**Background**

We run an aerial firefighting service and build our own field equipment. Crews need to put small fires out on slopes, roofs and upper floors that hoses cannot reach. We want a petrol-powered multirotor aircraft that carries five extinguisher bombs and drops them where the crew aims.

**Goals**

- Carry five bombs of 6 kg each and drop them singly or together.
- Hold each bomb against 180 N, three times its weight, and keep holding it if power fails.
- Lift at least 1.3 times the full take-off weight.
- Fly for at least 40 minutes on one filling.
- Aim from a hover 40 m or more from the fire, by day and through smoke, with a view ahead and straight down.
- Start from its own supply, and be stoppable from outside the rotors.
- Let a crew exchange a damaged rotor unit in the field without draining the fuel.

**Constraints**

- Take-off mass with bombs and full fuel: 130 kg at most.
- Everything, turning rotors included, stays within a circle of 3 m and a height of 1.3 m.
- The bomb is a bought, sealed item. Its ball is 245 mm across and its neck 76 mm. A flange 168 mm across and 24 mm thick has its top face 308 mm above the ball's lowest point. A 36 mm high cap on the flange has a bail for a strap 7 mm wide.
- Bombs are loaded from the side while the aircraft stands on its own feet.
- Petrol spilled at the filler must not reach electronics or engines.
- Volume: 50 aircraft a year.
- The maker has a general machine, sheet-metal and fabrication shop, with outside foundries, plastics and rubber moulders, printing bureaus, finishers and electronics assemblers.

The designer's answer:

**1. What has to be lifted**

I budget 91 kg dry with the bombs. A 24 litre tank adds 18 kg, which makes 109 kg. The parts may come out 7 kg heavier, so I size for 116 kg, or 1,138 N. Three load cases follow:
- full thrust on every rotor
- 180 N on every hook
- a touchdown at 0.5 m/s, which I estimate at 4.7 g

**2. Six engines, each on its own propeller**

- Hovering takes about 23 kW at the rotors: 14 kW ideal for 1,138 N on 2.9 m² of disc, at an assumed 62% efficiency. One engine with a generator and six motors would convert that power twice. At 90% each time the engine must give 28 kW, and the generator and motors add mass. Six bought 120 cc flat twins drive their propellers directly.
- Four larger rotors would also fit the 3 m circle, but losing one leaves only one balanced pair. With six, I can throttle back the rotor opposite a dead one. The other four give 4 × 280 N × cos 10° = 1,103 N. That lifts the aircraft once its 30 kg of bombs are gone (844 N), though not before. The flight controller therefore drops all five by itself when an engine dies in flight, and loaded flights must keep clear of people. Tilting toward the dead arm then also turns the aircraft, so steering on four rotors must be tried on a tether before any free flight.
- The engines stand on a 900 mm radius with 790 mm propellers. The closest discs pass about 43 mm apart.

**3. Rotors canted 10° for yaw**

With upright shafts, yaw would rest on engine reaction alone, about 10 N m a rotor. Each engine is rolled 10° about its arm, and neighbours lean opposite ways. At full thrust the side force adds 280 × sin 10° × 0.9 m = 44 N m. This costs 1.5% of the lift.

**4. Five bombs inside the landing frame**

- A row of five is at least 1,225 mm long, but the skids stand 976 mm apart and the upper rungs 612 mm. I hang one bomb in the middle and four round it, 470 mm apart across and 370 mm fore and aft.
- An outer bomb hangs 299 mm from the centre, so dropping it upsets the aircraft by only 18 N m.
- The rack is of 20 × 2 mm square tube and lies on the upper rungs.
- Braces bear on each bomb's flange to stop it swaying.

**5. A hook that the bomb's weight keeps shut**

- The strap pulls 5 mm beside the hook's shaft, so 180 N gives 0.9 N m. A servo holding that directly could let go when power fails.
- Instead the servo turns a 10 mm crank whose pin runs in the hook's slotted tail. Shut, the crank stands 10° past centre. The load presses it onto its stop with about 0.08 N m.
- Opening must overcome that and friction, against the servo's 2 N m.
- The crank's rim runs in the release body, so the servo's bearings carry no side load.
- The stainless hook is 5 mm thick. At its inner corner, 180 N × 8 mm on a 5 × 5.3 mm section gives about 60 MPa. The corner's 3 mm radius raises that to about 90 MPa, against the 205 MPa at which 304 yields.

**6. Two welded frames and removable arms**

- The landing frame and the centre frame are separate 6061 weldments, joined at six posts by clamps. Either can be replaced alone.
- The arms are 45 × 2 mm tube, wide enough for a 20 mm connector and a 10 mm fuel coupling side by side. At the socket's mouth, 280 N × 208 mm gives 58 N m, or 21 MPa.
- Folding arms would add six hinges that can work loose. Each arm is instead pinched in a socket by four screws. Its lines part at the flange, and the fuel coupling shuts itself.
- One M4 screw sets each arm's cant in its socket, so there are two hands of arm to keep as spares.

**7. Engine mounting, starting and throttle**

- Each engine, starter and throttle servo share a 6 mm plate on four rubber mounts. Engine movement therefore cannot shift the throttle or the gear centres. The mounts have interlocked steel parts, because lift pulls on the rubber.
- The starter peaks at 11 N m. Through 68:24 teeth that is 31 N m at the crank, against an estimated 29 N m for the first compression. A freewheel lets the gears stand still in flight.

**8. Petrol in the middle, boards above a deck**

- The tank sits on the aircraft's centre, so burning fuel hardly shifts the balance. Its floor falls to a sump.
- The fuel valve, pump and manifold stand on the lower deck. The upper deck stands between them and the boards, though its openings let vapour through. The starter relay is therefore a sealed one, the blade fuses sit in sealed holders, and the assembled boards are lacquered. Their latched plugs are parted only after the battery plug.
- A cup round the filler neck catches spills. Its hose lets them fall between the front bombs.

**9. Sight, supply and stopping**

- A bought two-axis camera has daylight and thermal lenses and tilts 110° down. Its moving ball weighs 241 g. Even 10 mm off balance that needs 0.024 N m, against 0.1 N m rated.
- The 22.2 V, 16 Ah pack holds 355 Wh, nearly three hours at an estimated 120 W. It also cranks the engines one at a time.
- A hard-wired run line stops engines and fuel. The radio or a button on the ground lead drops it.
- Each arm's three leads and its fuel hose run inside its tube.

**Making 50 a year**

- Frame tubes: sawn or bent, notched where they meet, TIG-welded, then powder-coated. The landing frame is aged after welding.
- Sockets, brackets, clamps and release bodies: milled 6061. At 250 to 600 of each a year, this needs no dies.
- Decks, panels and plates: laser-cut, with bends only where a lip is needed.
- Shell: vacuum-formed ASA with 3° of draft, clear-coated against petrol.
- Tank: rotomoulded HDPE, parted at half its height, with a spin-welded neck.
- Battery case, spill cup and gutter: printed nylon.
- Engines, starters, propellers, servos, camera, radar, radio and connectors: bought.

**Putting it together**

1. Push the rubbers onto the skids, then bolt on the rack with its releases.
2. Fit the battery tray, camera, battery, radar and radio.
3. Clamp on the centre frame, lower the tank in and close it with the upper deck.
4. Build each power unit on its plate, mount it on its arm, and slide the arm into its socket.
5. Fit the propellers, shell and cap, push the two drain hoses onto the gutter, hang the bombs, and screw in the battery plug last.

For service, the gutter's hoses pull off, the shell opens with two latches and an arm draws off complete with its engine.

**Check against the brief**

- Five 6 kg bombs, dropped singly or together: met, with one release each. Five release servos at an estimated 1.6 A need 8 A. A 5 A supply could open them only three at a time, and all five would take about 0.7 s. Theirs gives 15 A, enough for all five stalled at 3 A each. The arming switch, the leads and the rack plug's two 20 A poles carry it too. The cranks turn 132° at 360° a second, so all five hooks open in about 0.4 s.
- 180 N on each bomb: to be tested. The upper rung sees about 70 MPa at its screw hole even without its bush, and the strap holds 540 N. The doubt lies in the 3 mm lugs that join the rack's beams to its rails: 225 N × 10.5 mm on a 26 × 3 mm section gives about 60 MPa beside a weld, and stiff rails would raise it. Annealed 5052 can yield at 65 MPa, so the lugs must be made thicker before release, and worked out with the rails' stiffness.
- Held without power: met, as 180 N presses the crank onto its stop, 10° past centre.
- Lift: 1,654 N, or 1.45 times the weight at 116 kg. The 280 N a rotor is to be tested.
- 40 minutes: to be tested. At an estimated 30 litres an hour at full power, 24 litres last 48.
- Aiming from 40 m: to be tested. The view ahead and down is met.
- Own start: to be tested, as the starter has only 7% in hand. Stop from outside the rotors: met, by radio or the ground lead's button.
- Rotor exchange without draining: met, since each arm's fuel coupling closes when parted.
- Mass: 109 to 116 kg, met on estimate. The sprung feet may add about 13 kg before the lift falls below 1.3 times the weight.
- Size: 2.59 m across and 1.13 m high over the turning blades, met, with 0.17 m of height left for the sprung feet.
- Side loading: met, with the middle bomb hung first, as the outer four leave it no way in.
- Spills: to be tested. The cup drains what falls into it, but petrol splashed on the shell would run off the front rim onto the battery case. A gutter glued across the shell, above the front latch, reaches 16 mm past the battery tray on each side and falls 7° to both ends. Under 10 mm of petrol its two 5 mm spouts pass 2 × 20 mm² × 0.27 m/s, or about 10 ml a second. That is enough for a splash of 0.1 litre, if it takes 10 s to run down. Two hoses lead it down beside the tray, clear of the camera. Ended just under the tray, they would pour onto the low bar and the radar's lead. They therefore cross that bar 185 mm from the middle, about 20 mm outside the lead, and end 28 mm below the radar. The gutter and its hoses must be tried with water.

Weak spots, all still open:
- The landing frame is stiff. At 0.5 m/s I estimate 140 MPa beside the skid welds, so landings must be no faster. Sprung feet that hold it to 2.5 g would bring this to about 75 MPa.
- Without sprung feet, a landing at 0.5 m/s with bombs aboard puts about 277 N on each hook, above its 180 N rating. Sprung feet must keep the hardest landing expected to 2.5 g, or 147 N a hook, and the bombs off the ground at full travel; that travel has to be worked out, and they add mass and height.
- The bombs hang only 29 mm above the ground, so the site must be level until the sprung feet raise them. How uneven the crews' sites are is still to be asked.

Landing with bombs aboard is therefore missed. The sprung feet are not in the model that follows yet, and the aircraft must not fly before they are.

design.py (build123d, millimetres) builds the pieces and their assembly, and ends with product, the parts list, where each made piece names the folder of its shop programs. Its other words: bodies: what moves as one, the first standing still; joins: how the copies of a body hold; joints: a tree, each at 0 in the pose drawn; loops: pins that close a linkage; couples: gears, screws, belts and cables; followers: pushed along until they touch; cables: drawn only; order: each copy with the way it comes from, and how far; show: about six seconds of the product at work; yearly: how many are made in a year; spec: the ratings, loads, sizes and flows of such a product; drives: what moves each axis; tools: tool points with their payload; balances: it walks, flies, swims or balances. Part 1 of 5:

FILE: design.py
"""Petrol hexacopter that carries five extinguisher bombs: six flat twins on a welded tube frame."""

import functools
import math
from dataclasses import dataclass

from build123d import *


def sin(a):
    return math.sin(math.radians(a))


def cos(a):
    return math.cos(math.radians(a))


def tan(a):
    return math.tan(math.radians(a))


X, Y, Z = Vector(1, 0, 0), Vector(0, 1, 0), Vector(0, 0, 1)
BOTH = (-1, 1)
CLEAR = {3: 3.4, 4: 4.5, 5: 5.5, 6: 6.6}  # clearance holes, ISO 273 medium
PITCH = {3: 0.5, 4: 0.7, 5: 0.8, 6: 1.0}

SMALL_THREAD, SHORT_THREAD, SADDLE_THREAD, STUD_THREAD, PINCH_THREAD, BEARER_THREAD, BRACE_THREAD = 7, 10, 8, 12, 14, 13.5, 18  # depths of blind threads

# Rotor layout
ARMS = range(6)
ENGINE_R, ARM_Z, ROLL = 900, 812, 10

# Landing frame
TUBE_D, STAY_D = 25, 22
WALL, HOOP_WALL, POST_WALL, SKID_WALL = 2, 3, 3, 4  # beside the welds 66 MPa at full thrust, and 140 MPa in the aged skids at a touchdown of 0.5 m/s (4.7 g)
WELD_GAP, LASER_GAP = 0.1, 0.2  # round a tube: in a notch, and in a laser-cut hole
VENT_D, VENT_AT, HOOP_VENT_Z = 3, 50, 150  # in each tube that its welds close
BUSH_D, BUSH_L = 10, 27  # welded into the upper rungs for the rack's screws
SKID_X, SKID_Z, SKID_HALF, SKID_BEND, SKID_TURN, SKID_TIP = 488, 19, 545, 75, 28, 30
TOP_Z, LEAN, SPLAY, HOOP_BEND = 590, 11, 8.5, 90
UPPER_RUNG_Z, LOWER_RUNG_Z, LOW_BAR_Z = 486, 400, 231
DIAGONAL_X, SKID_RELIEF, LEG_START = 55, 30, 7.5
CROSS_Y = 205
SLEEVE_Y, SLEEVE_L, SLEEVE_D, SKID_CAP_D, SKID_CAP_L = 525, 36, 38, 34, 28
RUBBER_BORE = TUBE_D - 0.7  # stretched onto the skid

# Centre frame
POST_R, POST_D, POST_FOOT = 330, 28, 603.5
ARM_D, ROOT_R, FLANGE_R = 45, 305, 620
FLANGE_W, FLANGE_T, FLANGE_HOLES, FLANGE_CORNER = 68, 6, 48, 10
STRUT_R, STRUT_ANGLE = 586, 30
TIE_R, TIE_D = 578, 20
RING_R, RING_W = 350, 20  # square bars inside the shell's rim
RING_SCREWS, RIVET_NUT_D = 200, 6
CLAMP_W, CLAMP_T, CLAMP_GAP, CLAMP_TAB = 34, 18, 0.5, 16
CLAMP_TOP, CLAMP_FOOT, CLAMP_SCREWS = 47, -26, (38, 21, -19)
MAST_R, MAST_D, MAST_TOP, MAST_BORE = 435, 31, 896, 10.2
ROOT_BUSH_L, ROOT_BUSH_RIM, ROOT_BUSH_BORE = 10, 2, 34
FLANGE_DOWELS, DOWEL_D, DOWEL_L, DOWEL_OUT, DOWEL_HOLE = ((-29, 8), (29, 8)), 4, 12, 4, 4.1  # off the middle, so that a socket goes on one way only
JUNCTION_R, JUNCTION_T, JUNCTION_GRIP = 604, 8, 0.6  # a rubber disc behind each flange holds the plugs at which the arm's lines part
CONNECTOR, COUPLING = (7, 20, 30), (-11.5, 10, 24)  # height over the arm's axis, diameter and length of each half
ANTENNA_D, ANTENNA_H, ANTENNA_THREAD = 23, 40, 12

# Arm socket and arm
SOCKET_L, SOCKET_D, SOCKET_FLANGE, SOCKET_STOP, SOCKET_THROAT = 72, 53, 10, 4, 38
EAR_W, EAR_H, EAR_SCREW_R, EAR_SCREWS = 18, 42, 33, (36, 62)
SLIT_W, SOCKET_SLIT, CLAMP_BORE = 2, 46, 45.1  # the arm is drawn tube, 45 h9
SOCKET_PEG, PEG_SEAT, PEG_SEAT_D = 18, 26, 9  # the screw that clocks the arm, and the spot face under its head
ARM_END = 66
ARM_L = ENGINE_R + ARM_END - FLANGE_R - SOCKET_STOP
PLUG_L, PLUG_RIM, PLUG_BORE = 16, 4, 30
PLUG_GROOVE_D, PLUG_GROOVE_W = 35, 6  # for the outer bracket's set screw

# Engine module: x outward, z up the crank, y toward the filter, from the arm's axis
BRACKET_X, BRACKET_T, BRACKET_TOP, BRACKET_FOOT = 58, 12, 28, -42
BRACKET_WIDE, BRACKET_WAIST, BRACKET_NARROW, BRACKET_EAR, BRACKET_KNEE = 68, 46, 38, 20, -20
BRACKET_WINDOW, BRACKET_EYE, BRACKET_EYE_D = ((21, 22), (41, 22), (41, -5)), -32, 12
BRACKET_SLIT, PINCH_Y = -14, 29
ISOLATOR_Y, ISOLATOR_D, ISOLATOR_H = 57, 25, 20
ISOLATOR_STUD, ISOLATOR_THREAD = 17, 7  # the rubber is proof against petrol, and the rotor's wash keeps it cool beside the silencers
PLATE_Z, PLATE_T = BRACKET_TOP + ISOLATOR_H, 6
PLATE_TOP = PLATE_Z + PLATE_T
PLATE_RIM, PLATE_WAIST = 11, 52
PLATE_BORE, ENGINE_SPIGOT = 25, 5  # reamed for the spigot of the crankcase, which sets the starter gears' centres
FOOT_HOLES = 70  # engine foot, four M6 on a square
TRAY_L, TRAY_W, TRAY_T, TRAY_SCREW_Y = 156, 78, 2, 16
IGNITION_X, IGNITION_SIZE, IGNITION_SCREW_Y = -12, (42, 80, 40), 28

# Engine
BORE, THROW, ROD_L = 47, 17.5, 64  # 121 cc
OUTER_Z, INNER_Z = 124, 106
CASE_X, CASE_Y, CASE_TOP, NOSE_Z = 38, 36, 160, 204
MAIN_BEARINGS = (76, 144, 192)  # 6003
ROD_W, CRANKPIN_D, WRIST_D, TAIL_D, TAIL_Z, KEY_W, KEY_TOP = 11, 14, 10, 17, 30.5, 5, 9.5
WRIST_X = math.sqrt(ROD_L**2 - THROW**2)
FIN_W, FIN_X, FIN_T, FIN_PITCH, FINS = 84, 62, 2.5, 6, 8
HEAD_X, HEAD_FIN_PITCH, CROWN_X, PLUG_X = 110, 8, 134, 152
PORT_X, PORT_Y, PORT_SCREWS = 71, 45, 51
CAN_Y, CAN_D, CAN_Z, CAN_H, PIPE_D, PIPE_ANGLE = 82, 58, 70, 117, 25, 28
CARB_Z, THROTTLE_Y, CARB_BORE, STACK_Y, STACK_D = 119, 88, 22, 160, 54
NIPPLE_L, PULSE_X, PULSE_Z, PULSE_Y = 10, -14, 154, 78  # the hose from the crank chamber that works the carburettor's pump
ENRICHER_AT, ENRICHER_D, ENRICHER_TOP = (8, 72), 14, 162  # solenoid cold-start valve
FILTER_D, FILTER_L, NECK_D, NECK_L = 82, 86, 62, 20
HUB_Z, HUB_D, PROP_Z, PROP_T, PROP_PCD, PILOT_D = 207, 44, 237, 20, 34, 10
PROP_WASHER_D, PROP_WASHER_T = 56, 4
# Blade: radius, chord, pitch angle, thickness, drop of the section below the hub's middle
BLADE = [(16, 38, 4, 17, 0), (45, 52, 21, 13, 2), (80, 68, 23, 9, 1), (130, 66, 17, 7, -1), (185, 59, 13, 6, -2), (240, 51, 10, 5, -3),
         (295, 42, 8, 4, -4), (345, 34, 7, 3, -5), (382, 26, 6, 2.4, -5), (395, 14, 6, 1.4, -5)]

# Starter gearing
MODULE, WHEEL_TEETH, PINION_TEETH, BACKLASH = 1.5, 68, 24, 0.12
STARTER_Y = MODULE * (WHEEL_TEETH + PINION_TEETH) / 2
GEAR_Z, GEAR_HUB, WHEEL_T, PINION_T = 26, 10, 7, 8
WHEEL_HUB, WHEEL_HUB_D, WHEEL_HOLE_PCD, WHEEL_HOLE_D, PINION_HUB_D, PINION_FILLET = 6, 52, 75, 14, 22, 1
WHEEL_Z = GEAR_Z + GEAR_HUB - WHEEL_HUB
FREEWHEEL_D, FREEWHEEL_W, FREEWHEEL_RACE, FREEWHEEL_KEY, FREEWHEEL_KEY_TOP = 40, 12, 24, 2, 21  # CSK17PP: the gears stand still once the engine runs
WHEEL_SEAT, WHEEL_LIP, WHEEL_KEYWAY, TAIL_WASHER_T = FREEWHEEL_D - 0.02, 35, FREEWHEEL_KEY_TOP + 0.2, 1.5  # the seat is 40 N6
STARTER_SHAFT, STARTER_FLAT, STARTER_PILOT, STARTER_SCREWS = 10, 4, 16, 26
STARTER_KEY, STARTER_KEY_L, STARTER_KEY_TOP, PINION_KEYWAY = 3, 16, 6.2, 6.4  # DIN 6885 key 3 x 3 x 16, at 115 MPa under the 11 N m of the first compression

# Standard servo: 40 x 20 case, holes 48 x 10, 25-tooth spline
SERVO_L, SERVO_W, SERVO_NOSE, SERVO_EAR, SERVO_CROWN, SERVO_BASE, SPLINE_D, SPLINE_TOP = 40, 20, 10, 2.5, 8.5, 29.5, 5.9, 13.5
SERVO_HOLES = [(SERVO_L / 2 - SERVO_NOSE + 24 * i, 5 * j) for i in BOTH for j in BOTH]
LINK_L, LINK_T, LEVER_L, LEVER_T, THROTTLE_TURN, LINK_PIN = 50, 4, 16, 3, 75, 4.5
HORN_TOP = PLATE_TOP + SERVO_EAR + SPLINE_TOP + 1
LEVER_Z = HORN_TOP + LINK_T + 0.4

# Decks and panels
RING_FLAT = RING_R * cos(30)
DECK_FLAT = RING_FLAT + RING_W / 2
SHEET_T, SHEET_BEND = 1.5, 2
LOWER_DECK_Z, DECK_LIP = 721, 20
UPPER_DECK_Z, UPPER_DECK_T, DECK_NOTCH_R, DECK_NOTCH_W = ARM_Z + RING_W / 2, 2, 256, 62
GRIP_R, GRIP_HOLE, GRIP_SADDLE, BUNDLE_D = 244, 6.4, 5, 19  # a tie on the deck grips each arm's leads
DECK_SCREWS = 150
PANEL_W, PANEL_TOP, PANEL_SCREWS, PANEL_SCREW_Z = 248, 821, 230, 733
LATCH_W, LATCH_SCREWS, LATCH_BLOCK_T, KEEPER_Z, KEEPER_RIVETS = 28, (770, 786), 16, 818, 18
POWER_AT, POWER_SIZE, POWER_POSTS = (130, 0), (130, 190), ((-24, 25), (0, -90), (-10, 90), (60, 0), (-60, -38))
GOVERNOR_AT, GOVERNOR_SIZE, GOVERNOR_POSTS = (-122, 0), (180, 190), ((-85, 0), (27, 90), (27, 0), (27, -90))
BOARD_T, BOARD_EDGE, STANDOFF_L, BLADE_FUSES = 1.6, 5, 8, ((-22, -80), (22, -80))
# The fuel parts stand behind the tank on the lower deck, which drains overboard; the upper deck parts them from the boards
FUEL_Y, VALVE_X, PUMP_X, MANIFOLD_X, FUEL_SCREWS_APART, FUEL_LINE = 268, -82, 2, 86, 36, 16
FUEL_BODY, BARB_L = (50, 28), 12
SWITCHES = {"master": (120, -262), "stop": (-120, -262)}  # behind the front panel, levers down
DRAIN_AT, DRAIN_D, DRAIN_HOLE = (-60, -262), 8, 12
GROMMETS, DECK_WINDOWS, WINDOW_D, SENDER_LEAD = ((200, -135), (-200, 135)), (400, 270), 70, (-16, 66)
GROMMET_HOLE, GROMMET_GRIP = 40, 8
GROMMET_WAYS = {"battery": (-7, 7, 9), "ground": (7, 6, 11), "rack": (9, -6, 6), "radar": (0, -10, 6), "thin": (-9, -5, 4)}  # x, y and diameter of each lead

# Shell
SHELL_FLAT, SHELL_CORNER, SHELL_RIM, SHELL_T, SHELL_DRAFT = 331, 362, 804, 2.5, 3
SHELL_SHOULDER = ((845, 0), (851, 3.5), (950, 103))  # height, and how far the wall has come in beyond its draft
SHELL_X = (135, 180, 230, 290, 380)
SHELL_CROWN, SHELL_EDGE = (936, 913, 897, 886, 873, 848), (852, 851, 850, 848, 846, 840)  # heights at the spine's foot and at SHELL_X
SHELL_FALL, SHELL_STEP = (1, 0.96, 0.8, 0.48, 0.16, 0), 70  # share of the crown's rise, row by row from the middle
SPINE_W, SPINE_H = (72, 96), (1, 6)  # at the rim and at the crown
RIDGE = ((-120, 165, 888), (20, 204, 908), (140, 172, 883))  # y, x and z of the crest
ARCH_R, ARCH_OUT, ARCH_ROUND, NOTCH_D, NOTCH_DEPTH = 34, 369, 7, 50, 45
FILLER_HOLE_Y, FILLER_HOLE_D = -211, 122
WELL_D, WELL_ROUND, WELL_Z, WELL_TILT = 124, 4, 884, 23  # the opening's edge is turned down: its diameter and radius, and the height and slope of its foot
GUTTER_HALF, GUTTER_FALL, GUTTER_SIZE, GUTTER_WALL, GUTTER_FOOT = 140, 18, 12, 2, 10  # it ends 16 outside the battery tray, and its middle passes over the latch's keeper

# Tank
TANK_W, TANK_L, TANK_Z, TANK_TOP, TANK_CORNER, TANK_EDGE, TANK_WALL = 290, 460, 613, 810, 36, 22, 3.5  # 24 litres
SUMP_Z, SUMP_MOUTH, SUMP_FLOOR, SUMP_CORNER = 548, (200, 350), (60, 60), 20  # the floor falls 24 degrees fore and aft toward the pickup
TROUGH_W, TROUGH_Z, TROUGH_FRONT, TROUGH_ROUND = 64, 780, -34, 8  # open to the rear, for the fittings and the feed hose
PICKUP_AT, SENDER_AT = (0, 14), (0, -12)
FILLER_AT, FILLER_TILT, FILLER_BOSS, FILLER_BORE = (0, -180, 858), 30, 104, 50
FILLER_D, FILLER_COLLAR, FILLER_THREAD, FILLER_PITCH, FILLER_L, FILLER_INSIDE = 92, 58, 84, 3, 82, 72
CAP_D, CAP_H, CAP_TOP, CAP_RIBS = 97, 28, 4, 6
CAP_SEAL, CAP_SEAL_FITTED = 2.5, 2  # squeezed by a fifth, with 2 still free under the cap's skirt
SCUPPER_D, SCUPPER_WALL, SCUPPER_FLOOR, SCUPPER_RIM_Z, SCUPPER_SEAL, SEAL_CORD = 142, 2, 22, 882, 10, 3  # a drained cup round the neck, under the shell's opening
SCUPPER_OUTLET, FILLER_SLOT = -90, (-286, -85)
TANK_HOLE, STEM_D, TANK_BUSH_RIM, TANK_BUSH_L, TANK_BUSH_SQUEEZE = 16, 10, 2, 9, 0.6  # the bushes' wall of 3.6 is squeezed by 17%
PAD_X, PAD_SIZE = 105, (30, 280)  # foam 18 thick, squeezed by a third
TRIM_T = 5  # rubber between the tank and the lower deck's edge

# Battery and tray
SHELF_W, SHELF_FRONT, SHELF_BACK, SHELF_Z, SHELF_T, SHELF_LIP = 248, -505, -314, 604, 2, 22
BEARER_X, BEARER_T, BEARER_DEPTH, BEARER_TAIL = 113, 12, 20, -177
BEARER_SCREWS, SHELF_SCREWS = (-305, -246, -184), (-470, -350)
CASE_W, CASE_L, CASE_H, CASE_WALL, CASE_FRONT, CASE_FEET, LID_T = 204, 184, 48, 2.5, -500, 3, 2
CASE_POST, CASE_SCREW_Z, CASE_SCREW_Y, GRIP = 7, 636, -450, (56, 22, 9)
PACK_SIZE, PACK_PLAY, PACK_RIBS, PACK_PAD_X = (176, 140, 38), 0.5, (70, 120), 70
OUTLET_D, OUTLET_SCREWS, OUTLET_FLANGE, OUTLET_THREAD = 20, 34, (44, 28, 3), 22  # flanged socket for a plug with a screw collar
ANGLE_L, ANGLE_H, ANGLE_FOOT = 150, 42, 20
CASE_PLAY, FLARE_L, FLARE_ANGLE, FLARE_Z, CASE_STOP = 0.5, 10, 20, 10, (60, 16)  # play a side, which the screws spring shut; the angles' flared ends, and the tab that stops the case

# Camera, radar and radio
CAMERA_Y, CAMERA_Z, CAMERA_D, CAMERA_DIP, CAMERA_SCREWS = -450, 531, 80, 15, 32
RADAR_X, RADAR_SIZE, RADAR_HOLES = 10, (100, 20, 64), (110, 48)
SADDLE_W, SADDLE_T = 6, 16
RADIO_Z, RADIO_SHELF, HANGER_X, HANGER_W, RADIO_SCREWS = 316, (270, 52), 90, 20, 56

# Rack, releases and bombs
RACK_W, RACK_WALL, RAIL_X, RAIL_HALF = 20, 2, 298, 335
RACK_Z = UPPER_RUNG_Z + TUBE_D / 2
BOMB_X, BOMB_Y, BOMB_Z, BOMB_D = 235, 185, 152, 245
BOMB_NECK, BOMB_FLANGE, BOMB_FLANGE_Z, BOMB_FLANGE_T, BOMB_CAP, BOMB_CAP_H = 76, 168, 337, 24, 72, 36
BRACE_X, BRACE_W, BRACE_T, BRACE_L = RAIL_X - BOMB_X, 22, 10, 138
SWAY_SHOE_L, SWAY_PADS, SHOE_SCREWS = 86, 68, 11  # each outer brace ends in a shoe that runs fore and aft, with a pad at each end
SHOE_W, SHOE_H, SHOE_PAD = 85, 26, 2
LUG_L, LUG_T, CRUSH_D = 40, 3, {5: 8, 6: 10}  # crush sleeves by screw size
RACK_PLUG_Y = -265
SERVICE_OUT, SERVICE_LEAD_D, SERVICE_LEAD_L = 9, 3, 140  # the rack's test plug hangs from the socket's boot, so far from the rail
PIVOT_Z, CLAW_Z, CLAW_IN, CLAW_OUT, CLAW_TIP, CLAW_GAP = 440, -24, 7, 13, 8, 7.6
HOOK_T, HOOK_HUB, HOOK_OUT, HOOK_THROAT = 5, 8, 14, 3
HOOK_X = -5  # the hook's shaft lies beside the tie, so the seat falls away as it opens and the bomb's weight holds the crank on its stop
CRANK_Y, CRANK_R, CRANK_D, CRANK_T, CRANK_HUB, OVER_CENTRE = 20, 10, 28, 5, 10, 10
CRANK_PIN, CRANK_PIN_L, SLOT_PLAY, TAIL_W = 4, 10, 0.25, 11
RELEASE_OUTLINE = ((31, RACK_Z - PIVOT_Z), (31, 53), (23, 31), (17, 28), (17, -18))
RELEASE_FACE, RELEASE_BACK, RELEASE_BOLTS, RELEASE_BOLT_Y, COVER_T = 3, 22, 40, 3.5, 3
COVER_SCREWS = ((-17, 38), (17, 38), (12, -11))
SHAFT_D, SHAFT_SEAT, SHAFT_NOSE, SHAFT_BACK, SHAFT_PLAY, SHAFT_PRESS = 10, 8, 6, 10.5, 0.05, 0.08  # the hook's seat is knurled
STRAP_W, STRAP_T = 7, 1.5

# Places that follow from the sizes
TOP_Y = POST_R * cos(30)
FOOT_Y = TOP_Y + (TOP_Z - SKID_Z) * tan(LEAN)
HOOP_H = (TOP_Z - SKID_Z) / cos(LEAN)
HOOP_FLAT = SKID_X - HOOP_H * tan(SPLAY) - HOOP_BEND * tan((90 - SPLAY) / 2)
FRONT_HOOP = Plane((0, -FOOT_Y, SKID_Z), x_dir=X, z_dir=(0, -cos(LEAN), sin(LEAN)))
AROUND = [Rot(0, 0, 60 * k) for k in ARMS]
ENDS = [Rot(0, 0, 0), Rot(0, 0, 180)]
HAND = [-((-1) ** k) for k in ARMS]  # 1: the rotor turns clockwise, seen from above
MODULES = [AROUND[k] * Pos(ENGINE_R, 0, ARM_Z) * Rot(-HAND[k] * ROLL, 0, 0) for k in ARMS]
FILLER = Pos(FILLER_AT) * Rot(FILLER_TILT, 0, 0)
WELL = Plane(Pos(0, FILLER_HOLE_Y, WELL_Z) * Rot(WELL_TILT, 0, 0))
STATIONS = [Pos(-BOMB_X, -BOMB_Y), Pos(BOMB_X, -BOMB_Y), Rot(0, 0, 90), Pos(-BOMB_X, BOMB_Y) * ENDS[1], Pos(BOMB_X, BOMB_Y) * ENDS[1]]


def square(a, b=None):
    """The four corners of a hole pattern a by b."""
    return [(i * a / 2, j * (b or a) / 2) for i in BOTH for j in BOTH]


def circle_of(d, n, start=0):
    return [(d / 2 * cos(start + 360 * i / n), d / 2 * sin(start + 360 * i / n)) for i in range(n)]


def board_holes(size):
    return square(size[0] - 2 * BOARD_EDGE, size[1] - 2 * BOARD_EDGE)


def on_hoop(x, z):
    """The point of the front hoop's plane at that x and height."""
    return Vector(x, -FOOT_Y + (z - SKID_Z) * tan(LEAN), z)


def on_leg(side, z):
    return on_hoop(side * (SKID_X - (z - SKID_Z) / cos(LEAN) * tan(SPLAY)), z)


def leg_way(side):
    return (on_leg(side, TOP_Z) - on_leg(side, SKID_Z)).normalized()


def facing(at, way):
    """A place whose z axis points that way."""
    return Plane(Vector(at), z_dir=Vector(way)).location


# Features that many pieces share; each works on the part being built
def boss(at, way, d, length, mode=Mode.ADD):
    with Locations(facing(at, way)):
        Cylinder(d / 2, length, align=(Align.CENTER, Align.CENTER, Align.MIN), mode=mode)


def hole(at, way, d, depth):
    boss(at, way, d, depth, Mode.SUBTRACT)


def tapped(at, way, d, depth):
    """A blind thread, with the tap drill three pitches deeper."""
    hole(at, way, d, depth)
    hole(at, way, d - PITCH[d], depth + 3 * PITCH[d])


def block(x, y, z, r=0, mode=Mode.ADD, along=Axis.Z):
    """A box between the pairs x, y and z, its edges along one axis rounded to r."""
    solid = Solid.make_box(x[1] - x[0], y[1] - y[0], z[1] - z[0], Plane((x[0], y[0], z[0])))
    add(solid.fillet(r, solid.edges().filter_by(along)) if r else solid, mode=mode)


def span(size, middle=0):
    return middle - size / 2, middle + size / 2


def half_section(points, plane=Plane.XZ):
    """The sketch that a turned piece is revolved from: (radius, z) corners."""
    with BuildSketch(plane) as sketch:
        Polygon(*points, align=None)
    return sketch.sketch


def both_sides(points):
    """A whole outline from its right half."""
    return [*points, *[(-x, y) for x, y in reversed(points)]]


@dataclass
class Notch:
    """Where a tube's end sits on another tube: a point of that tube's axis, its way and its diameter."""
    at: Vector
    way: Vector
    d: float
    gap: float = WELD_GAP


class Member:
    """A straight frame tube from node a to node b. In its own frame it runs along +X from the origin."""

    def __init__(self, a, b, d, wall, start=None, end=None, up=Z, box=False, holes=()):
        a, b = Vector(a), Vector(b)
        plane = Plane(a, x_dir=(b - a).normalized(), z_dir=Vector(up))
        self.d, self.wall, self.box, self.length, self.place = d, wall, box, (b - a).length, plane.location
        way_of = lambda v: plane.to_local_coords(a + Vector(v)).normalized()
        self.holes = [(plane.to_local_coords(Vector(at)), way_of(way), size, depth) for at, way, size, depth in holes]
        self.notches, self.cuts, self.vents = [], [], []
        if start and end:
            under = Vector(0, way_of(-Z).Y, way_of(-Z).Z).normalized()
            self.vents.append((X * VENT_AT + under * (d / 2), -under, VENT_D, wall + 1))
        for notch, inward, x in ((start, X, 0), (end, -X, self.length)):
            if not notch:
                self.cuts.append((Vector(x, 0, 0), inward))
                continue
            way = way_of(notch.way)
            normal = (inward - way * inward.dot(way)).normalized()
            at = plane.to_local_coords(notch.at) + normal * notch.gap
            ear = d / 2 + 0.5 if box else (d - wall) / 2  # the saw leaves a land on both ears
            self.notches.append((at, way, notch.d))
            self.cuts.append((at + normal * math.sqrt((notch.d / 2) ** 2 - ear**2), normal))

    def part(self):
        with BuildPart() as tube:
            with BuildSketch(Plane.YZ.offset(-2 * self.d)):
                if self.box:
                    Rectangle(self.d, self.d)
                    Rectangle(self.d - 2 * self.wall, self.d - 2 * self.wall, mode=Mode.SUBTRACT)
                else:
                    Circle(self.d / 2)
                    Circle(self.d / 2 - self.wall, mode=Mode.SUBTRACT)
            extrude(amount=self.length + 4 * self.d)
            for at, normal in self.cuts:
                split(bisect_by=Plane(at, z_dir=normal))
            for at, way, d in self.notches:
                hole(at - way * 100, way, d, 200)
            for at, way, d, depth in self.holes + self.vents:
                hole(at, way, d, depth)
        return tube.part


def across(at, way, d, size):
    """A cross hole through both walls of a tube of that size."""
    return Vector(at) - Vector(way) * (size / 2), way, d, size + 1


def rung(z, holes=()):
    a, b = on_leg(-1, z), on_leg(1, z)
    return Member(a, b, TUBE_D, WALL, Notch(a, leg_way(-1), TUBE_D), Notch(b, leg_way(1), TUBE_D), FRONT_HOOP.y_dir, holes=holes)


def diagonal_ends(side):
    return on_leg(side, SKID_Z), on_hoop(side * DIAGONAL_X, LOWER_RUNG_Z)


def on_diagonal(side):
    a, b = diagonal_ends(side)
    return Notch(a + (b - a) * ((LOW_BAR_Z - a.Z) / (b.Z - a.Z)), b - a, STAY_D)


def on_corner(end):
    """The right side rail meets each hoop just into its bend."""
    turn = math.degrees(math.asin((POST_R - HOOP_FLAT) / HOOP_BEND))
    at = FRONT_HOOP.from_local_coords((POST_R, HOOP_H - HOOP_BEND * (1 - cos(turn)), 0))
    way = X * cos(turn) - FRONT_HOOP.y_dir * sin(turn)
    return Notch(Vector(at.X, -end * at.Y, at.Z), Vector(way.X, -end * way.Y, way.Z), TUBE_D, 0.5)


def chord(r, d, wall, box=False, holes=()):
    """A tube between the two front arms, at radius r."""
    ways = [Vector(s * sin(30), -cos(30), 0) for s in BOTH]
    a, b = (w * r + Z * ARM_Z for w in ways)
    return Member(a, b, d, wall, Notch(a, ways[0], ARM_D), Notch(b, ways[1], ARM_D), box=box, holes=holes)


def post(turn):
    top, way = Vector(POST_R, 0, ARM_Z), Vector(cos(turn), sin(turn), 0)
    return Member((POST_R, 0, POST_FOOT), top, POST_D, POST_WALL, end=Notch(top, X, ARM_D), up=X,
                  holes=[across((POST_R, 0, TOP_Z + z), way, CLEAR[5], POST_D) for z in CLAMP_SCREWS[:2]])


def root(holes=()):
    return Member((ROOT_R, 0, ARM_Z), (FLANGE_R - 2, 0, ARM_Z), ARM_D, WALL, holes=holes)


def arm(hand):
    """The one hole for the socket's screw rolls the engine toward its hand, so an arm fits only the stations of that hand."""
    peg = Vector(0, -hand * cos(ROLL), -sin(ROLL))
    return Member((ARM_END - ARM_L, 0, 0), (ARM_END, 0, 0), ARM_D, WALL, holes=[
        *(((s * BRACKET_X, 0, ARM_D / 2), -Z, 5 + PEG_PLAY, 5) for s in BOTH), (X * (FLANGE_R + SOCKET_PEG - ENGINE_R) + peg * (ARM_D / 2), -peg, 4 + PEG_PLAY, 5)])


def rack_bar(a, b, holes):
    z = RACK_Z + RACK_W / 2
    return Member((*a, z), (*b, z), RACK_W, RACK_WALL, box=True, holes=holes)


def sleeved(screw, places):
    """Screw holes through a rack bar, the upper wall opened for a crush sleeve."""
    return [((x, y, RACK_Z + RACK_W), -Z, d, depth) for x, y in places for d, depth in ((CLEAR[screw], RACK_W + 1), (CRUSH_D[screw] + 0.2, RACK_WALL + 1))]


RUNG_Y = -on_hoop(0, UPPER_RUNG_Z).Y
STRUT_FOOT = Vector(POST_R, 0, ARM_Z - (STRUT_R - POST_R) * tan(STRUT_ANGLE))
RAIL_HOLES = sleeved(5, [(RAIL_X, s * RUNG_Y) for s in BOTH]) + sleeved(6, [(RAIL_X, s * BOMB_Y) for s in BOTH])
BEAM_END, SPINE_END = RAIL_X - RACK_W / 2 - 0.5, BOMB_Y - RACK_W / 2
PEG_PLAY = 0.2
MEMBERS = {
    "Upper rung": rung(UPPER_RUNG_Z, [across(on_hoop(s * RAIL_X, UPPER_RUNG_Z), -Z, BUSH_D + 2 * WELD_GAP, TUBE_D) for s in BOTH]),
    "Lower rung": rung(LOWER_RUNG_Z),
    "Diagonal": Member(*diagonal_ends(1), STAY_D, WALL, Notch(diagonal_ends(1)[0], leg_way(1), TUBE_D), Notch(diagonal_ends(1)[1], X, TUBE_D), FRONT_HOOP.z_dir,
                       holes=[across(diagonal_ends(1)[0], FRONT_HOOP.z_dir, SKID_RELIEF, TUBE_D)]),
    "Low bar": Member(on_diagonal(-1).at, on_diagonal(1).at, STAY_D, WALL, on_diagonal(-1), on_diagonal(1), FRONT_HOOP.y_dir),
    "Side rail": Member((POST_R, -TOP_Y, TOP_Z), (POST_R, TOP_Y, TOP_Z), TUBE_D, WALL, on_corner(-1), on_corner(1)),
    "Cross tube": Member((-POST_R, -CROSS_Y, TOP_Z), (POST_R, -CROSS_Y, TOP_Z), STAY_D, WALL, *(Notch(Vector(s * POST_R, -CROSS_Y, TOP_Z), Y, TUBE_D) for s in BOTH)),
    "Root tube": root(),
    "Side root tube": root([((MAST_R, 0, ARM_Z + ARM_D / 2), -Z, MAST_BORE, 6)]),
    "Side post": post(0),
    "Left-hand post": post(30),
    "Right-hand post": post(-30),
    "Strut": Member(STRUT_FOOT, (STRUT_R, 0, ARM_Z), TUBE_D, WALL, Notch(STRUT_FOOT, Z, POST_D), Notch(Vector(STRUT_R, 0, ARM_Z), X, ARM_D), Y),
    "Tie": chord(TIE_R, TIE_D, WALL),
    "Ring bar": chord(RING_R, RING_W, WALL, True, [*(((s * RING_SCREWS / 2, -DECK_FLAT, ARM_Z), Y, RIVET_NUT_D, WALL + 1) for s in BOTH),
                                                   *(((s * DECK_SCREWS / 2, -RING_FLAT, UPPER_DECK_Z), -Z, RIVET_NUT_D, WALL + 1) for s in BOTH)]),
    "Arm tube": arm(1),
    "Mirrored arm tube": arm(-1),
    "Left rail": rack_bar((RAIL_X, -RAIL_HALF), (RAIL_X, RAIL_HALF), RAIL_HOLES),
    "Right rail": rack_bar((RAIL_X, -RAIL_HALF), (RAIL_X, RAIL_HALF), [*RAIL_HOLES, ((RAIL_X + RACK_W / 2, RACK_PLUG_Y, RACK_Z + RACK_W / 2), -X, 12, 6)]),
    "Rack beam": rack_bar((-BEAM_END, -BOMB_Y), (BEAM_END, -BOMB_Y), [*sleeved(5, [(s * BOMB_X + t * RELEASE_BOLTS / 2, RELEASE_BOLT_Y - BOMB_Y) for s in BOTH for t in BOTH]),
                                                                     *sleeved(6, [(s * (BOMB_X - BRACE_X), -BOMB_Y) for s in BOTH])]),
    "Rack spine": rack_bar((0, -SPINE_END), (0, SPINE_END), sleeved(5, [(-RELEASE_BOLT_Y, t * RELEASE_BOLTS / 2) for t in BOTH]) + sleeved(6, [(0, s * BRACE_X) for s in BOTH])),
}


# Frame tubes
def make_upper_rung():
    return MEMBERS["Upper rung"].part()


def make_lower_rung():
    return MEMBERS["Lower rung"].part()


def make_diagonal():
    return MEMBERS["Diagonal"].part()


def make_low_bar():
    return MEMBERS["Low bar"].part()


def make_skid():
    """It lies along X, with both tips turned up toward Y."""
    half = SKID_BEND * tan(SKID_TURN / 2)
    knee = Vector(SKID_HALF + half, 0)
    tip = knee + Vector(cos(SKID_TURN), sin(SKID_TURN)) * (half + SKID_TIP)
    with BuildPart() as skid:
        with BuildLine() as path:
            FilletPolyline(tip, knee, -knee, (-tip.X, tip.Y), radius=SKID_BEND)
        with BuildSketch(Plane(tip, z_dir=tip - knee)):
            Circle(TUBE_D / 2)
            Circle(TUBE_D / 2 - SKID_WALL, mode=Mode.SUBTRACT)
        sweep(path=path.line)
    return skid.part


def make_side_rail():
    return MEMBERS["Side rail"].part()


def make_cross_tube():
    return MEMBERS["Cross tube"].part()


def make_root_tube():
    return MEMBERS["Root tube"].part()


def make_side_root_tube():
    return MEMBERS["Side root tube"].part()


def make_side_post():
    return MEMBERS["Side post"].part()


def make_left_hand_post():
    return MEMBERS["Left-hand post"].part()


def make_right_hand_post():
    return MEMBERS["Right-hand post"].part()


def make_strut():
    return MEMBERS["Strut"].part()


def make_tie():
    return MEMBERS["Tie"].part()


def make_ring_bar():
    return MEMBERS["Ring bar"].part()


def make_arm_tube():
    return MEMBERS["Arm tube"].part()


def make_mirrored_arm_tube():
    return MEMBERS["Mirrored arm tube"].part()


def make_left_rail():
    return MEMBERS["Left rail"].part()


def make_right_rail():
    return MEMBERS["Right rail"].part()


def make_rack_beam():
    return MEMBERS["Rack beam"].part()


def make_rack_spine():
    return MEMBERS["Rack spine"].part()


def make_hoop():
    foot = Vector(SKID_X, 0) + Vector(-sin(SPLAY), cos(SPLAY)) * LEG_START
    corner = SKID_X - HOOP_H * tan(SPLAY)
    with BuildPart() as hoop:
        with BuildLine() as path:
            FilletPolyline((-foot.X, foot.Y), (-corner, HOOP_H), (corner, HOOP_H), (foot.X, foot.Y), radius=HOOP_BEND)
        with BuildSketch(Plane((-foot.X, foot.Y, 0), z_dir=(sin(SPLAY), cos(SPLAY), 0))):
            Circle(TUBE_D / 2)
            Circle(TUBE_D / 2 - HOOP_WALL, mode=Mode.SUBTRACT)
        sweep(path=path.line)
        for at, way, d in HOOP_NOTCHES:
            hole(at - way * 50, way, d, 100)
        hole(*HOOP_VENT)
    return hoop.part


HOOP_NOTCHES = [(Vector(s * SKID_X, WELD_GAP, 0), Vector(0, sin(LEAN), -cos(LEAN)), TUBE_D) for s in BOTH]
LEG_INWARD = Vector(-cos(SPLAY), -sin(SPLAY), 0)
HOOP_VENT = (FRONT_HOOP.to_local_coords(on_leg(1, HOOP_VENT_Z)) + LEG_INWARD * (TUBE_D / 2), -LEG_INWARD, VENT_D, HOOP_WALL + 1)


def make_rung_bush():
    with BuildPart() as bush:
        boss((0, 0, 0), -Z, BUSH_D, BUSH_L)
        hole((0, 0, 0), -Z, CLEAR[5], BUSH_L)
    return bush.part


POST_SEAT, SEAT_RUN_OUT = TUBE_D / 2, 6


def make_post_clamp():
    """One half: the frame's tube lies along X, the post stands along Y, and the parting is at z = 0."""
    outline = both_sides([(CLAMP_W / 2, CLAMP_TOP), (CLAMP_W / 2, -TUBE_D / 2 - 3), (CLAMP_TAB / 2, CLAMP_FOOT + 5), (CLAMP_TAB / 2, CLAMP_FOOT)])
    with BuildPart() as clamp:
        with BuildSketch(Plane.XY.offset(CLAMP_GAP)) as face:
            Polygon(*outline, align=None)
            fillet(face.vertices().filter_by(lambda v: v.Y > CLAMP_FOOT + 6 or v.Y < CLAMP_FOOT + 1), 2)
            fillet(face.vertices().filter_by(lambda v: abs(v.Y - CLAMP_FOOT - 5) < 0.01), 4.5)
        extrude(amount=CLAMP_T - CLAMP_GAP, dir=Z)
        hole((-CLAMP_W, 0, 0), X, TUBE_D, 2 * CLAMP_W)
        with BuildPart(mode=Mode.SUBTRACT) as seat:
            boss((0, POST_SEAT - SEAT_RUN_OUT, 0), Y, POST_D, CLAMP_TOP)
            fillet(seat.faces().sort_by(Axis.Y)[0].edges(), SEAT_RUN_OUT)
        for y in CLAMP_SCREWS:
            hole((0, y, 0), Z, CLEAR[5], CLAMP_T)
    return clamp.part


def make_root_flange():
    with BuildPart() as flange:
        with BuildSketch():
            RectangleRounded(FLANGE_W, FLANGE_W, FLANGE_CORNER)
            Circle(ARM_D / 2 + LASER_GAP, mode=Mode.SUBTRACT)
            with Locations(*square(FLANGE_HOLES)):
                Circle(CLEAR[6] / 2, mode=Mode.SUBTRACT)
            with Locations(*FLANGE_DOWELS):
                Circle(DOWEL_HOLE / 2, mode=Mode.SUBTRACT)
        extrude(amount=FLANGE_T)
    return flange.part


def make_junction_disc():
    with BuildPart() as disc:
        with BuildSketch():
            Circle((ARM_D + JUNCTION_GRIP) / 2 - WALL)
            for y, d, _ in (CONNECTOR, COUPLING):
                with Locations((0, y)):
                    Circle((d - JUNCTION_GRIP) / 2, mode=Mode.SUBTRACT)
        extrude(amount=JUNCTION_T)
    return disc.part


MAST_FOOT, MAST_THREAD = 18, 14  # its foot above the arm's axis
MAST_HOLLOW = (20, 26)  # thins the foot for its weld


def make_antenna_mast():
    top = MAST_TOP - ARM_Z
    with BuildPart() as mast:
        revolve(half_section([(MAST_BORE / 2, MAST_FOOT), (MAST_D / 2, MAST_FOOT), (MAST_D / 2, top - 2), (MAST_D / 2 - 2, top), (ANTENNA_THREAD / 2, top),
                              (ANTENNA_THREAD / 2, top - MAST_THREAD), (MAST_BORE / 2, top - MAST_THREAD)]), Axis.Z)
        hole((0, 0, MAST_FOOT), Z, *MAST_HOLLOW)
        hole((-MAST_D, 0, WELD_GAP), X, ARM_D, 2 * MAST_D)
    return mast.part


def make_arm_socket():
    """The arm runs along Z from the flange's face; the ears stand along Y."""
    with BuildPart() as socket:
        with BuildSketch() as flange:
            RectangleRounded(FLANGE_W, FLANGE_W, FLANGE_CORNER)
            RectangleRounded(EAR_W, 2 * EAR_H, 3)
            fillet(flange.vertices().filter_by(lambda v: abs(abs(v.X) - EAR_W / 2) < 0.01 and abs(v.Y) < FLANGE_W / 2 + 0.01), 4.5)
        extrude(amount=SOCKET_FLANGE)
        with BuildSketch() as barrel:
            Circle(SOCKET_D / 2)
            RectangleRounded(EAR_W, 2 * EAR_H, 3)
            fillet(barrel.vertices().filter_by(lambda v: abs(abs(v.X) - EAR_W / 2) < 0.01 and abs(v.Y) < SOCKET_D / 2), 8.5)
        extrude(amount=SOCKET_L)
        hole((0, 0, SOCKET_STOP), Z, CLAMP_BORE, SOCKET_L)
        hole((0, 0, 0), Z, SOCKET_THROAT, SOCKET_STOP)
        chamfer(socket.edges().filter_by(GeomType.CIRCLE).filter_by(lambda e: abs(e.radius - CLAMP_BORE / 2) < 0.01).group_by(Axis.Z)[-1], 0.5)
        block(span(SLIT_W), span(3 * EAR_H), (SOCKET_L - SOCKET_SLIT, SOCKET_L), mode=Mode.SUBTRACT)
        for x, y in square(FLANGE_HOLES):
            hole((x, y, 0), Z, CLEAR[6], SOCKET_FLANGE)
        for z in EAR_SCREWS:
            for s in BOTH:
                hole((0, s * EAR_SCREW_R, z), X, CLEAR[5], EAR_W)
                hole((0, s * EAR_SCREW_R, z), -X, 5, EAR_W)
        hole((0, 0, SOCKET_PEG), X, 4, SOCKET_D)
        hole((PEG_SEAT, 0, SOCKET_PEG), X, PEG_SEAT_D, SOCKET_D)
        for x, y in FLANGE_DOWELS:
            hole((x, y, 0), Z, DOWEL_D, SOCKET_FLANGE)
    return socket.part


PLUG_SEAT = ARM_D - 2 * WALL - 0.5  # slides into the raw bore; the outer bracket's set screw holds it


def make_arm_plug():
    with BuildPart() as plug:
        revolve(half_section([(PLUG_BORE / 2, -PLUG_L), (PLUG_SEAT / 2 - 1, -PLUG_L), (PLUG_SEAT / 2, 1 - PLUG_L), (PLUG_SEAT / 2, 0), (ARM_D / 2, 0), (ARM_D / 2, PLUG_RIM - 1),
                              (ARM_D / 2 - 1, PLUG_RIM), (PLUG_BORE / 2 + 1.5, PLUG_RIM), (PLUG_BORE / 2, PLUG_RIM - 1.5)]), Axis.Z)
        low, high = span(PLUG_GROOVE_W, BRACKET_X - ARM_END)
        revolve(half_section([(PLUG_GROOVE_D / 2, low), (ARM_D / 2, low), (ARM_D / 2, high), (PLUG_GROOVE_D / 2, high)]), Axis.Z, mode=Mode.SUBTRACT)
    return plug.part


def make_engine_bracket():
    """The arm runs along Z; Y is up."""
    with BuildPart() as bracket:
        with BuildSketch(Plane.XY.offset(-BRACKET_T / 2)) as face:
            Polygon(*both_sides([(BRACKET_NARROW, BRACKET_FOOT), (BRACKET_WAIST, BRACKET_KNEE), (BRACKET_WAIST, BRACKET_EAR), (BRACKET_WIDE, BRACKET_EAR), (BRACKET_WIDE, BRACKET_TOP)]), align=None)
            under_ear = lambda v: math.dist((abs(v.X), v.Y), (BRACKET_WAIST, BRACKET_EAR)) < 0.01
            fillet(face.vertices().filter_by(under_ear, reverse=True), 2)
            fillet(face.vertices().filter_by(under_ear), 4.5)
            for s in BOTH:
                with BuildSketch(mode=Mode.SUBTRACT) as window:
                    Polygon(*[(s * x, y) for x, y in BRACKET_WINDOW][::-s], align=None)
                    fillet(window.vertices(), 4.5)
            Circle(CLAMP_BORE / 2, mode=Mode.SUBTRACT)
            with Locations((0, BRACKET_EYE)):
                Circle(BRACKET_EYE_D / 2, mode=Mode.SUBTRACT)
        extrude(amount=BRACKET_T, dir=Z)
        block((0, BRACKET_WIDE), span(SLIT_W, BRACKET_SLIT), span(BRACKET_T), mode=Mode.SUBTRACT)
        hole((PINCH_Y, BRACKET_FOOT, 0), Y, CLEAR[5], BRACKET_SLIT - BRACKET_FOOT)
        tapped((PINCH_Y, BRACKET_SLIT, 0), Y, 5, PINCH_THREAD)
        hole((0, 0, 0), Y, 5, BRACKET_TOP)
        for s in BOTH:
            hole((s * ISOLATOR_Y, BRACKET_TOP, 0), -Y, CLEAR[6], BRACKET_TOP - BRACKET_EAR)
            tapped((s * TRAY_SCREW_Y, BRACKET_FOOT, 0), Y, 4, SHORT_THREAD)
    return bracket.part


PLATE_SERVO_HOLES = [(LINK_L - x, THROTTLE_Y + y) for x, y in SERVO_HOLES]
SERVO_MIDDLE = SERVO_L / 2 - SERVO_NOSE


def make_engine_plate():
    """Turned over, it serves the other hand."""
    corners = square(2 * BRACKET_X, 2 * ISOLATOR_Y)
    with BuildPart() as plate:
        with BuildSketch(Plane.XY.offset(-PLATE_T / 2)) as face:
            RectangleRounded(2 * (BRACKET_X + PLATE_RIM), 2 * (ISOLATOR_Y + PLATE_RIM), PLATE_RIM)
            with Locations(*[(s * (PLATE_WAIST + 20), 0) for s in BOTH]):
                RectangleRounded(40, 2 * (ISOLATOR_Y - 2 * PLATE_RIM), 12, mode=Mode.SUBTRACT)
            with Locations((0, -STARTER_Y)):
                Circle(21)
            with Locations((LINK_L - SERVO_MIDDLE - 0.5, THROTTLE_Y - 14)):
                RectangleRounded(59, 60, 5)  # servo shelf
            fillet([v for v in face.vertices() if abs(abs(v.Y) - ISOLATOR_Y - PLATE_RIM) < 0.01 and abs(v.X) < 25], 6)
            Circle(PLATE_BORE / 2, mode=Mode.SUBTRACT)
            with Locations((LINK_L - SERVO_MIDDLE, THROTTLE_Y + SERVO_W / 2)):
                RectangleRounded(SERVO_L + 1, 2 * SERVO_W + 1, 2, mode=Mode.SUBTRACT)  # open at the side, where the servo slides in with its lead
            chamfer(face.vertices().group_by(Axis.Y)[-1].filter_by(lambda v: abs(v.X - LINK_L + SERVO_MIDDLE) < SERVO_L / 2 + 1), 1)
            for places, d in ((corners + square(FOOT_HOLES), CLEAR[6]), ([(0, -STARTER_Y)], STARTER_PILOT), (PLATE_SERVO_HOLES, 3),
                              ([(s * STARTER_SCREWS / 2, -STARTER_Y) for s in BOTH], CLEAR[4])):
                with Locations(*places):
                    Circle(d / 2, mode=Mode.SUBTRACT)
        extrude(amount=PLATE_T)
    return plate.part


def make_ignition_tray():
    with BuildPart() as tray:
        with BuildSketch():
            RectangleRounded(TRAY_L, TRAY_W, 4)
            with Locations(*square(2 * BRACKET_X, 2 * TRAY_SCREW_Y), *[(IGNITION_X, s * IGNITION_SCREW_Y) for s in BOTH]):
                Circle(CLEAR[4] / 2, mode=Mode.SUBTRACT)
            with Locations(*square(2 * BRACKET_X, 2 * PINCH_Y)):
                Circle(5.5, mode=Mode.SUBTRACT)
            with Locations((30, 0)):
                RectangleRounded(30, TRAY_W - 24, 6, mode=Mode.SUBTRACT)
        extrude(amount=TRAY_T)
    return tray.part


def gear_outline(teeth, z):
    """Involute teeth of 20 degrees, the first on +X."""
    pitch_r = MODULE * teeth / 2
    base_r, tip_r, root_r = pitch_r * cos(20), pitch_r + MODULE, pitch_r - 1.25 * MODULE
    involute = lambda r: math.degrees(math.tan(a := math.acos(min(base_r / r, 1))) - a)
    half = lambda r: math.degrees((math.pi * MODULE / 2 - BACKLASH) / 2 / pitch_r) + involute(pitch_r) - involute(r)
    spot = lambda r, a: Vector(r * cos(a), r * sin(a), z)
    low, step, edges = pitch_r - 0.95 * MODULE, 360 / teeth, []
    foot = min(half(low) + math.degrees(0.25 * MODULE / root_r), step / 2 - 0.1)
    for a in (i * step for i in range(teeth)):
        up, down = ([spot(r, a + s * half(r)) for r in (low, pitch_r, tip_r)] for s in BOTH)
        edges += [Edge.make_line(spot(root_r, a - foot), up[0]), Edge.make_three_point_arc(*up), Edge.make_line(up[2], down[2]), Edge.make_three_point_arc(*down[::-1]),
                  Edge.make_line(down[0], spot(root_r, a + foot)), Edge.make_line(spot(root_r, a + foot), spot(root_r, a + step - foot))]
    return Face(Wire(edges))


def make_starter_wheel():
    with BuildPart() as wheel:
        extrude(gear_outline(WHEEL_TEETH, WHEEL_HUB), WHEEL_T, dir=Z)
        boss((0, 0, 0), Z, WHEEL_HUB_D, WHEEL_HUB)
        hole((0, 0, 0), Z, WHEEL_SEAT, FREEWHEEL_W)
        chamfer(wheel.faces().sort_by(Axis.Z)[0].inner_wires()[0].edges(), 0.5)
        hole((0, 0, 0), Z, WHEEL_LIP, WHEEL_HUB + WHEEL_T)
        block((0, WHEEL_KEYWAY), span(FREEWHEEL_KEY), (0, WHEEL_HUB + WHEEL_T), mode=Mode.SUBTRACT)  # keyway, DIN 6885
        for x, y in circle_of(WHEEL_HOLE_PCD, 6, 30):
            hole((x, y, WHEEL_HUB), Z, WHEEL_HOLE_D, WHEEL_T)
    return wheel.part


def make_starter_pinion():
    with BuildPart() as pinion:
        extrude(gear_outline(PINION_TEETH, GEAR_HUB), PINION_T, dir=Z)
        boss((0, 0, 0), Z, PINION_HUB_D, GEAR_HUB)
        fillet(pinion.edges().filter_by(GeomType.CIRCLE).filter_by(lambda e: abs(e.radius - PINION_HUB_D / 2) < 0.001 and e.is_closed).sort_by(Axis.Z)[-1], PINION_FILLET)
        hole((0, 0, 0), Z, STARTER_SHAFT, GEAR_HUB + PINION_T)
        block((0, PINION_KEYWAY), span(STARTER_KEY), (0, GEAR_HUB + PINION_T), mode=Mode.SUBTRACT)
        hole((0, 0, GEAR_HUB / 2), -X, 5, PINION_HUB_D)
    return pinion.part


def make_propeller_washer():
    r = PROP_WASHER_D / 2
    with BuildPart() as washer:
        revolve(half_section([(PILOT_D / 2, 0), (r, 0), (r, PROP_WASHER_T - 1.5), (r - 4, PROP_WASHER_T), (PILOT_D / 2, PROP_WASHER_T)]), Axis.Z)
        for x, y in circle_of(PROP_PCD, 6):
            hole((x, y, 0), Z, CLEAR[5], PROP_WASHER_T)
    return washer.part


def hexagon(flat, corner):
    """A hexagon with a flat to the front and its corners cut off."""
    half = (flat - corner * cos(30)) / sin(30)
    return [(corner * cos(60 * k) - s * half * sin(60 * k), corner * sin(60 * k) + s * half * cos(60 * k)) for k in ARMS for s in BOTH]

def bent_lip(edge, length, height, t=SHEET_T, r=SHEET_BEND):
    """A lip of sheet bent up through 90 degrees. On the plane edge, x runs outward from the start of the bend and y up from the sheet's far face."""
    with BuildSketch(edge) as lip:
        with Locations((0, r + t)):
            Circle(r + t)
            Circle(r, mode=Mode.SUBTRACT)
        Rectangle(r + t, r + t, align=(Align.MIN, Align.MIN), mode=Mode.INTERSECT)
        with Locations((r, r + t)):
            Rectangle(t, height - r - t, align=(Align.MIN, Align.MIN))
    extrude(lip.sketch, length / 2, both=True)


def lip_plane(at, outward, up=Z):
    return Plane(Vector(at), x_dir=outward, z_dir=Vector(outward).cross(up))


DECK_BEND = DECK_FLAT - SHEET_BEND - SHEET_T
SIDES = [Vector(sin(60 * k), -cos(60 * k), 0) for k in ARMS]  # outward through each flat of the hexagon, the front first
CLINCH_HOLE, STANDOFF_HOLE, SWITCH_HOLE = 5.4, 4.2, 12.3
FUEL_SCREWS = [(x + s * FUEL_SCREWS_APART / 2, FUEL_Y) for x in (VALVE_X, PUMP_X, MANIFOLD_X) for s in BOTH]


def lower_deck_flat():
    with BuildSketch() as flat:
        Polygon(*hexagon(DECK_BEND, DECK_BEND * cos(30) + (PANEL_W / 2) * sin(30)), align=None)
        with PolarLocations(POST_R, 6):
            Circle(POST_D / 2 + 4, mode=Mode.SUBTRACT)
        RectangleRounded(TANK_W + 2 * TRIM_T, TANK_L + 2 * TRIM_T, TANK_CORNER + TRIM_T, mode=Mode.SUBTRACT)
        with Locations(*[(s * 225, 0) for s in BOTH]):
            RectangleRounded(100, 170, 20, mode=Mode.SUBTRACT)  # air for the bay
        for places, d in ((SWITCHES.values(), SWITCH_HOLE), (GROMMETS, GROMMET_HOLE), (FUEL_SCREWS, CLEAR[4]), ([DRAIN_AT], DRAIN_HOLE)):
            with Locations(*places):
                Circle(d / 2, mode=Mode.SUBTRACT)
    return flat.sketch


def make_lower_deck():
    with BuildPart() as deck:
        extrude(lower_deck_flat(), SHEET_T)
        for out in SIDES:
            bent_lip(lip_plane(out * DECK_BEND, out), PANEL_W, DECK_LIP)
            for s in BOTH:
                hole(out * DECK_FLAT + Z.cross(out) * (s * PANEL_SCREWS / 2) + Z * (PANEL_SCREW_Z - LOWER_DECK_Z), -out, CLINCH_HOLE, SHEET_T)
    return deck.part


DECK_SCREW_PLACES = [out * RING_FLAT + Z.cross(out) * (s * DECK_SCREWS / 2) for out in SIDES for s in BOTH]
STANDOFFS = [(at[0] + x, at[1] + y) for at, size, posts in ((POWER_AT, POWER_SIZE, POWER_POSTS), (GOVERNOR_AT, GOVERNOR_SIZE, GOVERNOR_POSTS)) for x, y in (*board_holes(size), *posts)]


def make_upper_deck():
    with BuildPart() as deck:
        with BuildSketch():
            Polygon(*hexagon(DECK_FLAT, RING_R), align=None)
            with PolarLocations(DECK_NOTCH_R + 80, 6):
                RectangleRounded(160, DECK_NOTCH_W, 20, mode=Mode.SUBTRACT)
            with Locations((0, sum(FILLER_SLOT) / 2)):
                SlotOverall(FILLER_SLOT[1] - FILLER_SLOT[0], FILLER_BOSS + 14, rotation=90, mode=Mode.SUBTRACT)
            for places, d in ((DECK_SCREW_PLACES, CLEAR[4]), (STANDOFFS, STANDOFF_HOLE), ([SENDER_LEAD], DRAIN_HOLE), (square(*DECK_WINDOWS), WINDOW_D),
                              (circle_of(2 * GRIP_R, 6), GRIP_HOLE)):
                with Locations(*places):
                    Circle(d / 2, mode=Mode.SUBTRACT)
        extrude(amount=UPPER_DECK_T)
    return deck.part


PANEL_HOLES = [(s * apart / 2, z) for apart, z in ((RING_SCREWS, ARM_Z), (PANEL_SCREWS, PANEL_SCREW_Z)) for s in BOTH]


def panel(holes):
    with BuildPart() as sheet:
        with BuildSketch():
            with Locations((0, (PANEL_TOP - LOWER_DECK_Z) / 2)):
                RectangleRounded(PANEL_W, PANEL_TOP - LOWER_DECK_Z, 3)
            with Locations(*[(x, z - LOWER_DECK_Z) for x, z in holes]):
                Circle(CLEAR[4] / 2, mode=Mode.SUBTRACT)
        extrude(amount=SHEET_T)
    return sheet.part


def make_side_panel():
    return panel(PANEL_HOLES)


def make_end_panel():
    return panel(PANEL_HOLES + [(0, z) for z in LATCH_SCREWS])


LATCH_Z, LATCH_BLOCK = sum(LATCH_SCREWS) / 2, (25, 32)


def make_latch_block():
    with BuildPart() as spacer:
        block(span(LATCH_BLOCK[0]), span(LATCH_BLOCK[1]), (0, LATCH_BLOCK_T))
        for z in LATCH_SCREWS:
            hole((0, z - LATCH_Z, 0), Z, 4, LATCH_BLOCK_T)
    return spacer.part


def shell_row(row, t):
    """Section of the crown, row steps from the middle; t lowers it by a wall's thickness."""
    share = lambda i: SHELL_FALL[min(abs(i), len(SHELL_FALL) - 1)]
    mix = lambda a, b, i=row: a + (b - a) * share(i)
    xs = [mix(*SPINE_W), *SHELL_X]
    zs = [mix(a, b) for a, b in zip(SHELL_EDGE, SHELL_CROWN)]
    fore = [(mix(a, b, row + 1) - mix(a, b, row - 1)) / (2 * SHELL_STEP) for a, b in zip(SHELL_EDGE, SHELL_CROWN)]
    near = [(max(i - 1, 0), min(i + 1, len(xs) - 1)) for i in range(len(xs))]
    low = [z - t * math.sqrt(1 + f * f + ((zs[j] - zs[i]) / (xs[j] - xs[i])) ** 2) for z, f, (i, j) in zip(zs, fore, near)]
    y, top = row * SHELL_STEP, zs[0] + mix(*SPINE_H) - t * math.hypot(1, fore[0])
    flank = {s: [Vector(s * x, y, z) for x, z in zip(xs, low)] for s in BOTH}
    crest = {s: Vector(s * (xs[0] - 9 - 0.5 * t), y, top) for s in BOTH}
    foot = {s: Vector(s * xs[-1], y, SHELL_RIM - 40 - t) for s in BOTH}
    spline = Edge.make_spline
    return Wire([spline(flank[-1][::-1]), Edge.make_line(flank[-1][0], crest[-1]), Edge.make_line(crest[-1], crest[1]), Edge.make_line(crest[1], flank[1][0]), spline(flank[1]),
                 Edge.make_line(flank[1][-1], foot[1]), Edge.make_line(foot[1], foot[-1]), Edge.make_line(foot[-1], flank[-1][-1])])


def shell_arch(t, below):
    """The hood over the arm on +X."""
    with BuildPart() as arch:
        for x, r in ((SHELL_CORNER - 22, ARCH_R + 4 - t), (ARCH_OUT - t, ARCH_R - t)):
            side, rise = r * cos(SHELL_DRAFT), ARM_Z - SHELL_RIM + r * sin(SHELL_DRAFT)
            foot = side + (rise + below) * tan(SHELL_DRAFT)
            with BuildSketch(Plane(Pos(x, 0, SHELL_RIM) * Rot(0, -SHELL_DRAFT, 0) * Plane.YZ.location)):
                with BuildLine():
                    Polyline((-side, rise), (-foot, -below), (foot, -below), (side, rise))
                    ThreePointArc((side, rise), (0, ARM_Z - SHELL_RIM + r), (-side, rise))
                make_face()
        loft(ruled=True)
        fillet(arch.faces().sort_by(Axis.X)[-1].edges().sort_by(Axis.Z)[1:], ARCH_ROUND - t)
    return arch.part


@functools.cache
def shell_body(t=0.0, below=0.0):
    """The shell as a solid, t inside its outer face and reaching so far below its rim."""
    rings = [(SHELL_RIM - below, 0), *((z - t * k, inward) for (z, inward), k in zip(SHELL_SHOULDER, (0.5, 0.72, 0.72)))]
    with BuildPart() as body:
        for (z, inward), k in zip(rings, (1, 1, 0.84, 0.84)):
            step = inward + (z - SHELL_RIM) * tan(SHELL_DRAFT)
            with BuildSketch(Plane.XY.offset(z)) as ring:
                Polygon(*hexagon(SHELL_FLAT - step - t * k, SHELL_CORNER - step * 1.08 - t * k), align=None)
                fillet(ring.vertices(), 30 - t)
        loft(ruled=True)
        rows = len(SHELL_FALL) - 1
        add(Solid.make_loft([shell_row(row, t) for row in range(-rows, rows + 1)]), mode=Mode.INTERSECT)
        for s in BOTH:
            for y, x, z in RIDGE:
                with BuildSketch(Plane.XZ.offset(-y)) as ridge:
                    Polygon(*[(s * x + dx, z + dz - 1.2 * t) for dx, dz in ((-42, -28), (42, -28), (0, 2))], align=None)
                    fillet(ridge.vertices().sort_by(Axis.Y)[-1], 10 - t)
            loft(ruled=True)
        with Locations(*AROUND):
            add(shell_arch(t, below))
        with BuildPart(mode=Mode.SUBTRACT):
            with Locations(WELL.origin):
                Cone(WELL_D / 2 + t - 40 * tan(1), WELL_D / 2 + t + 40 * tan(1), 80)
            split(bisect_by=WELL.offset(-t))
        well = body.faces().filter_by(GeomType.CONE).sort_by(SortBy.AREA)[-1]
        fillet(max(well.edges().filter_by(lambda e: e.is_closed), key=lambda e: e.bounding_box().max.Z), WELL_ROUND - t)
    return body.part
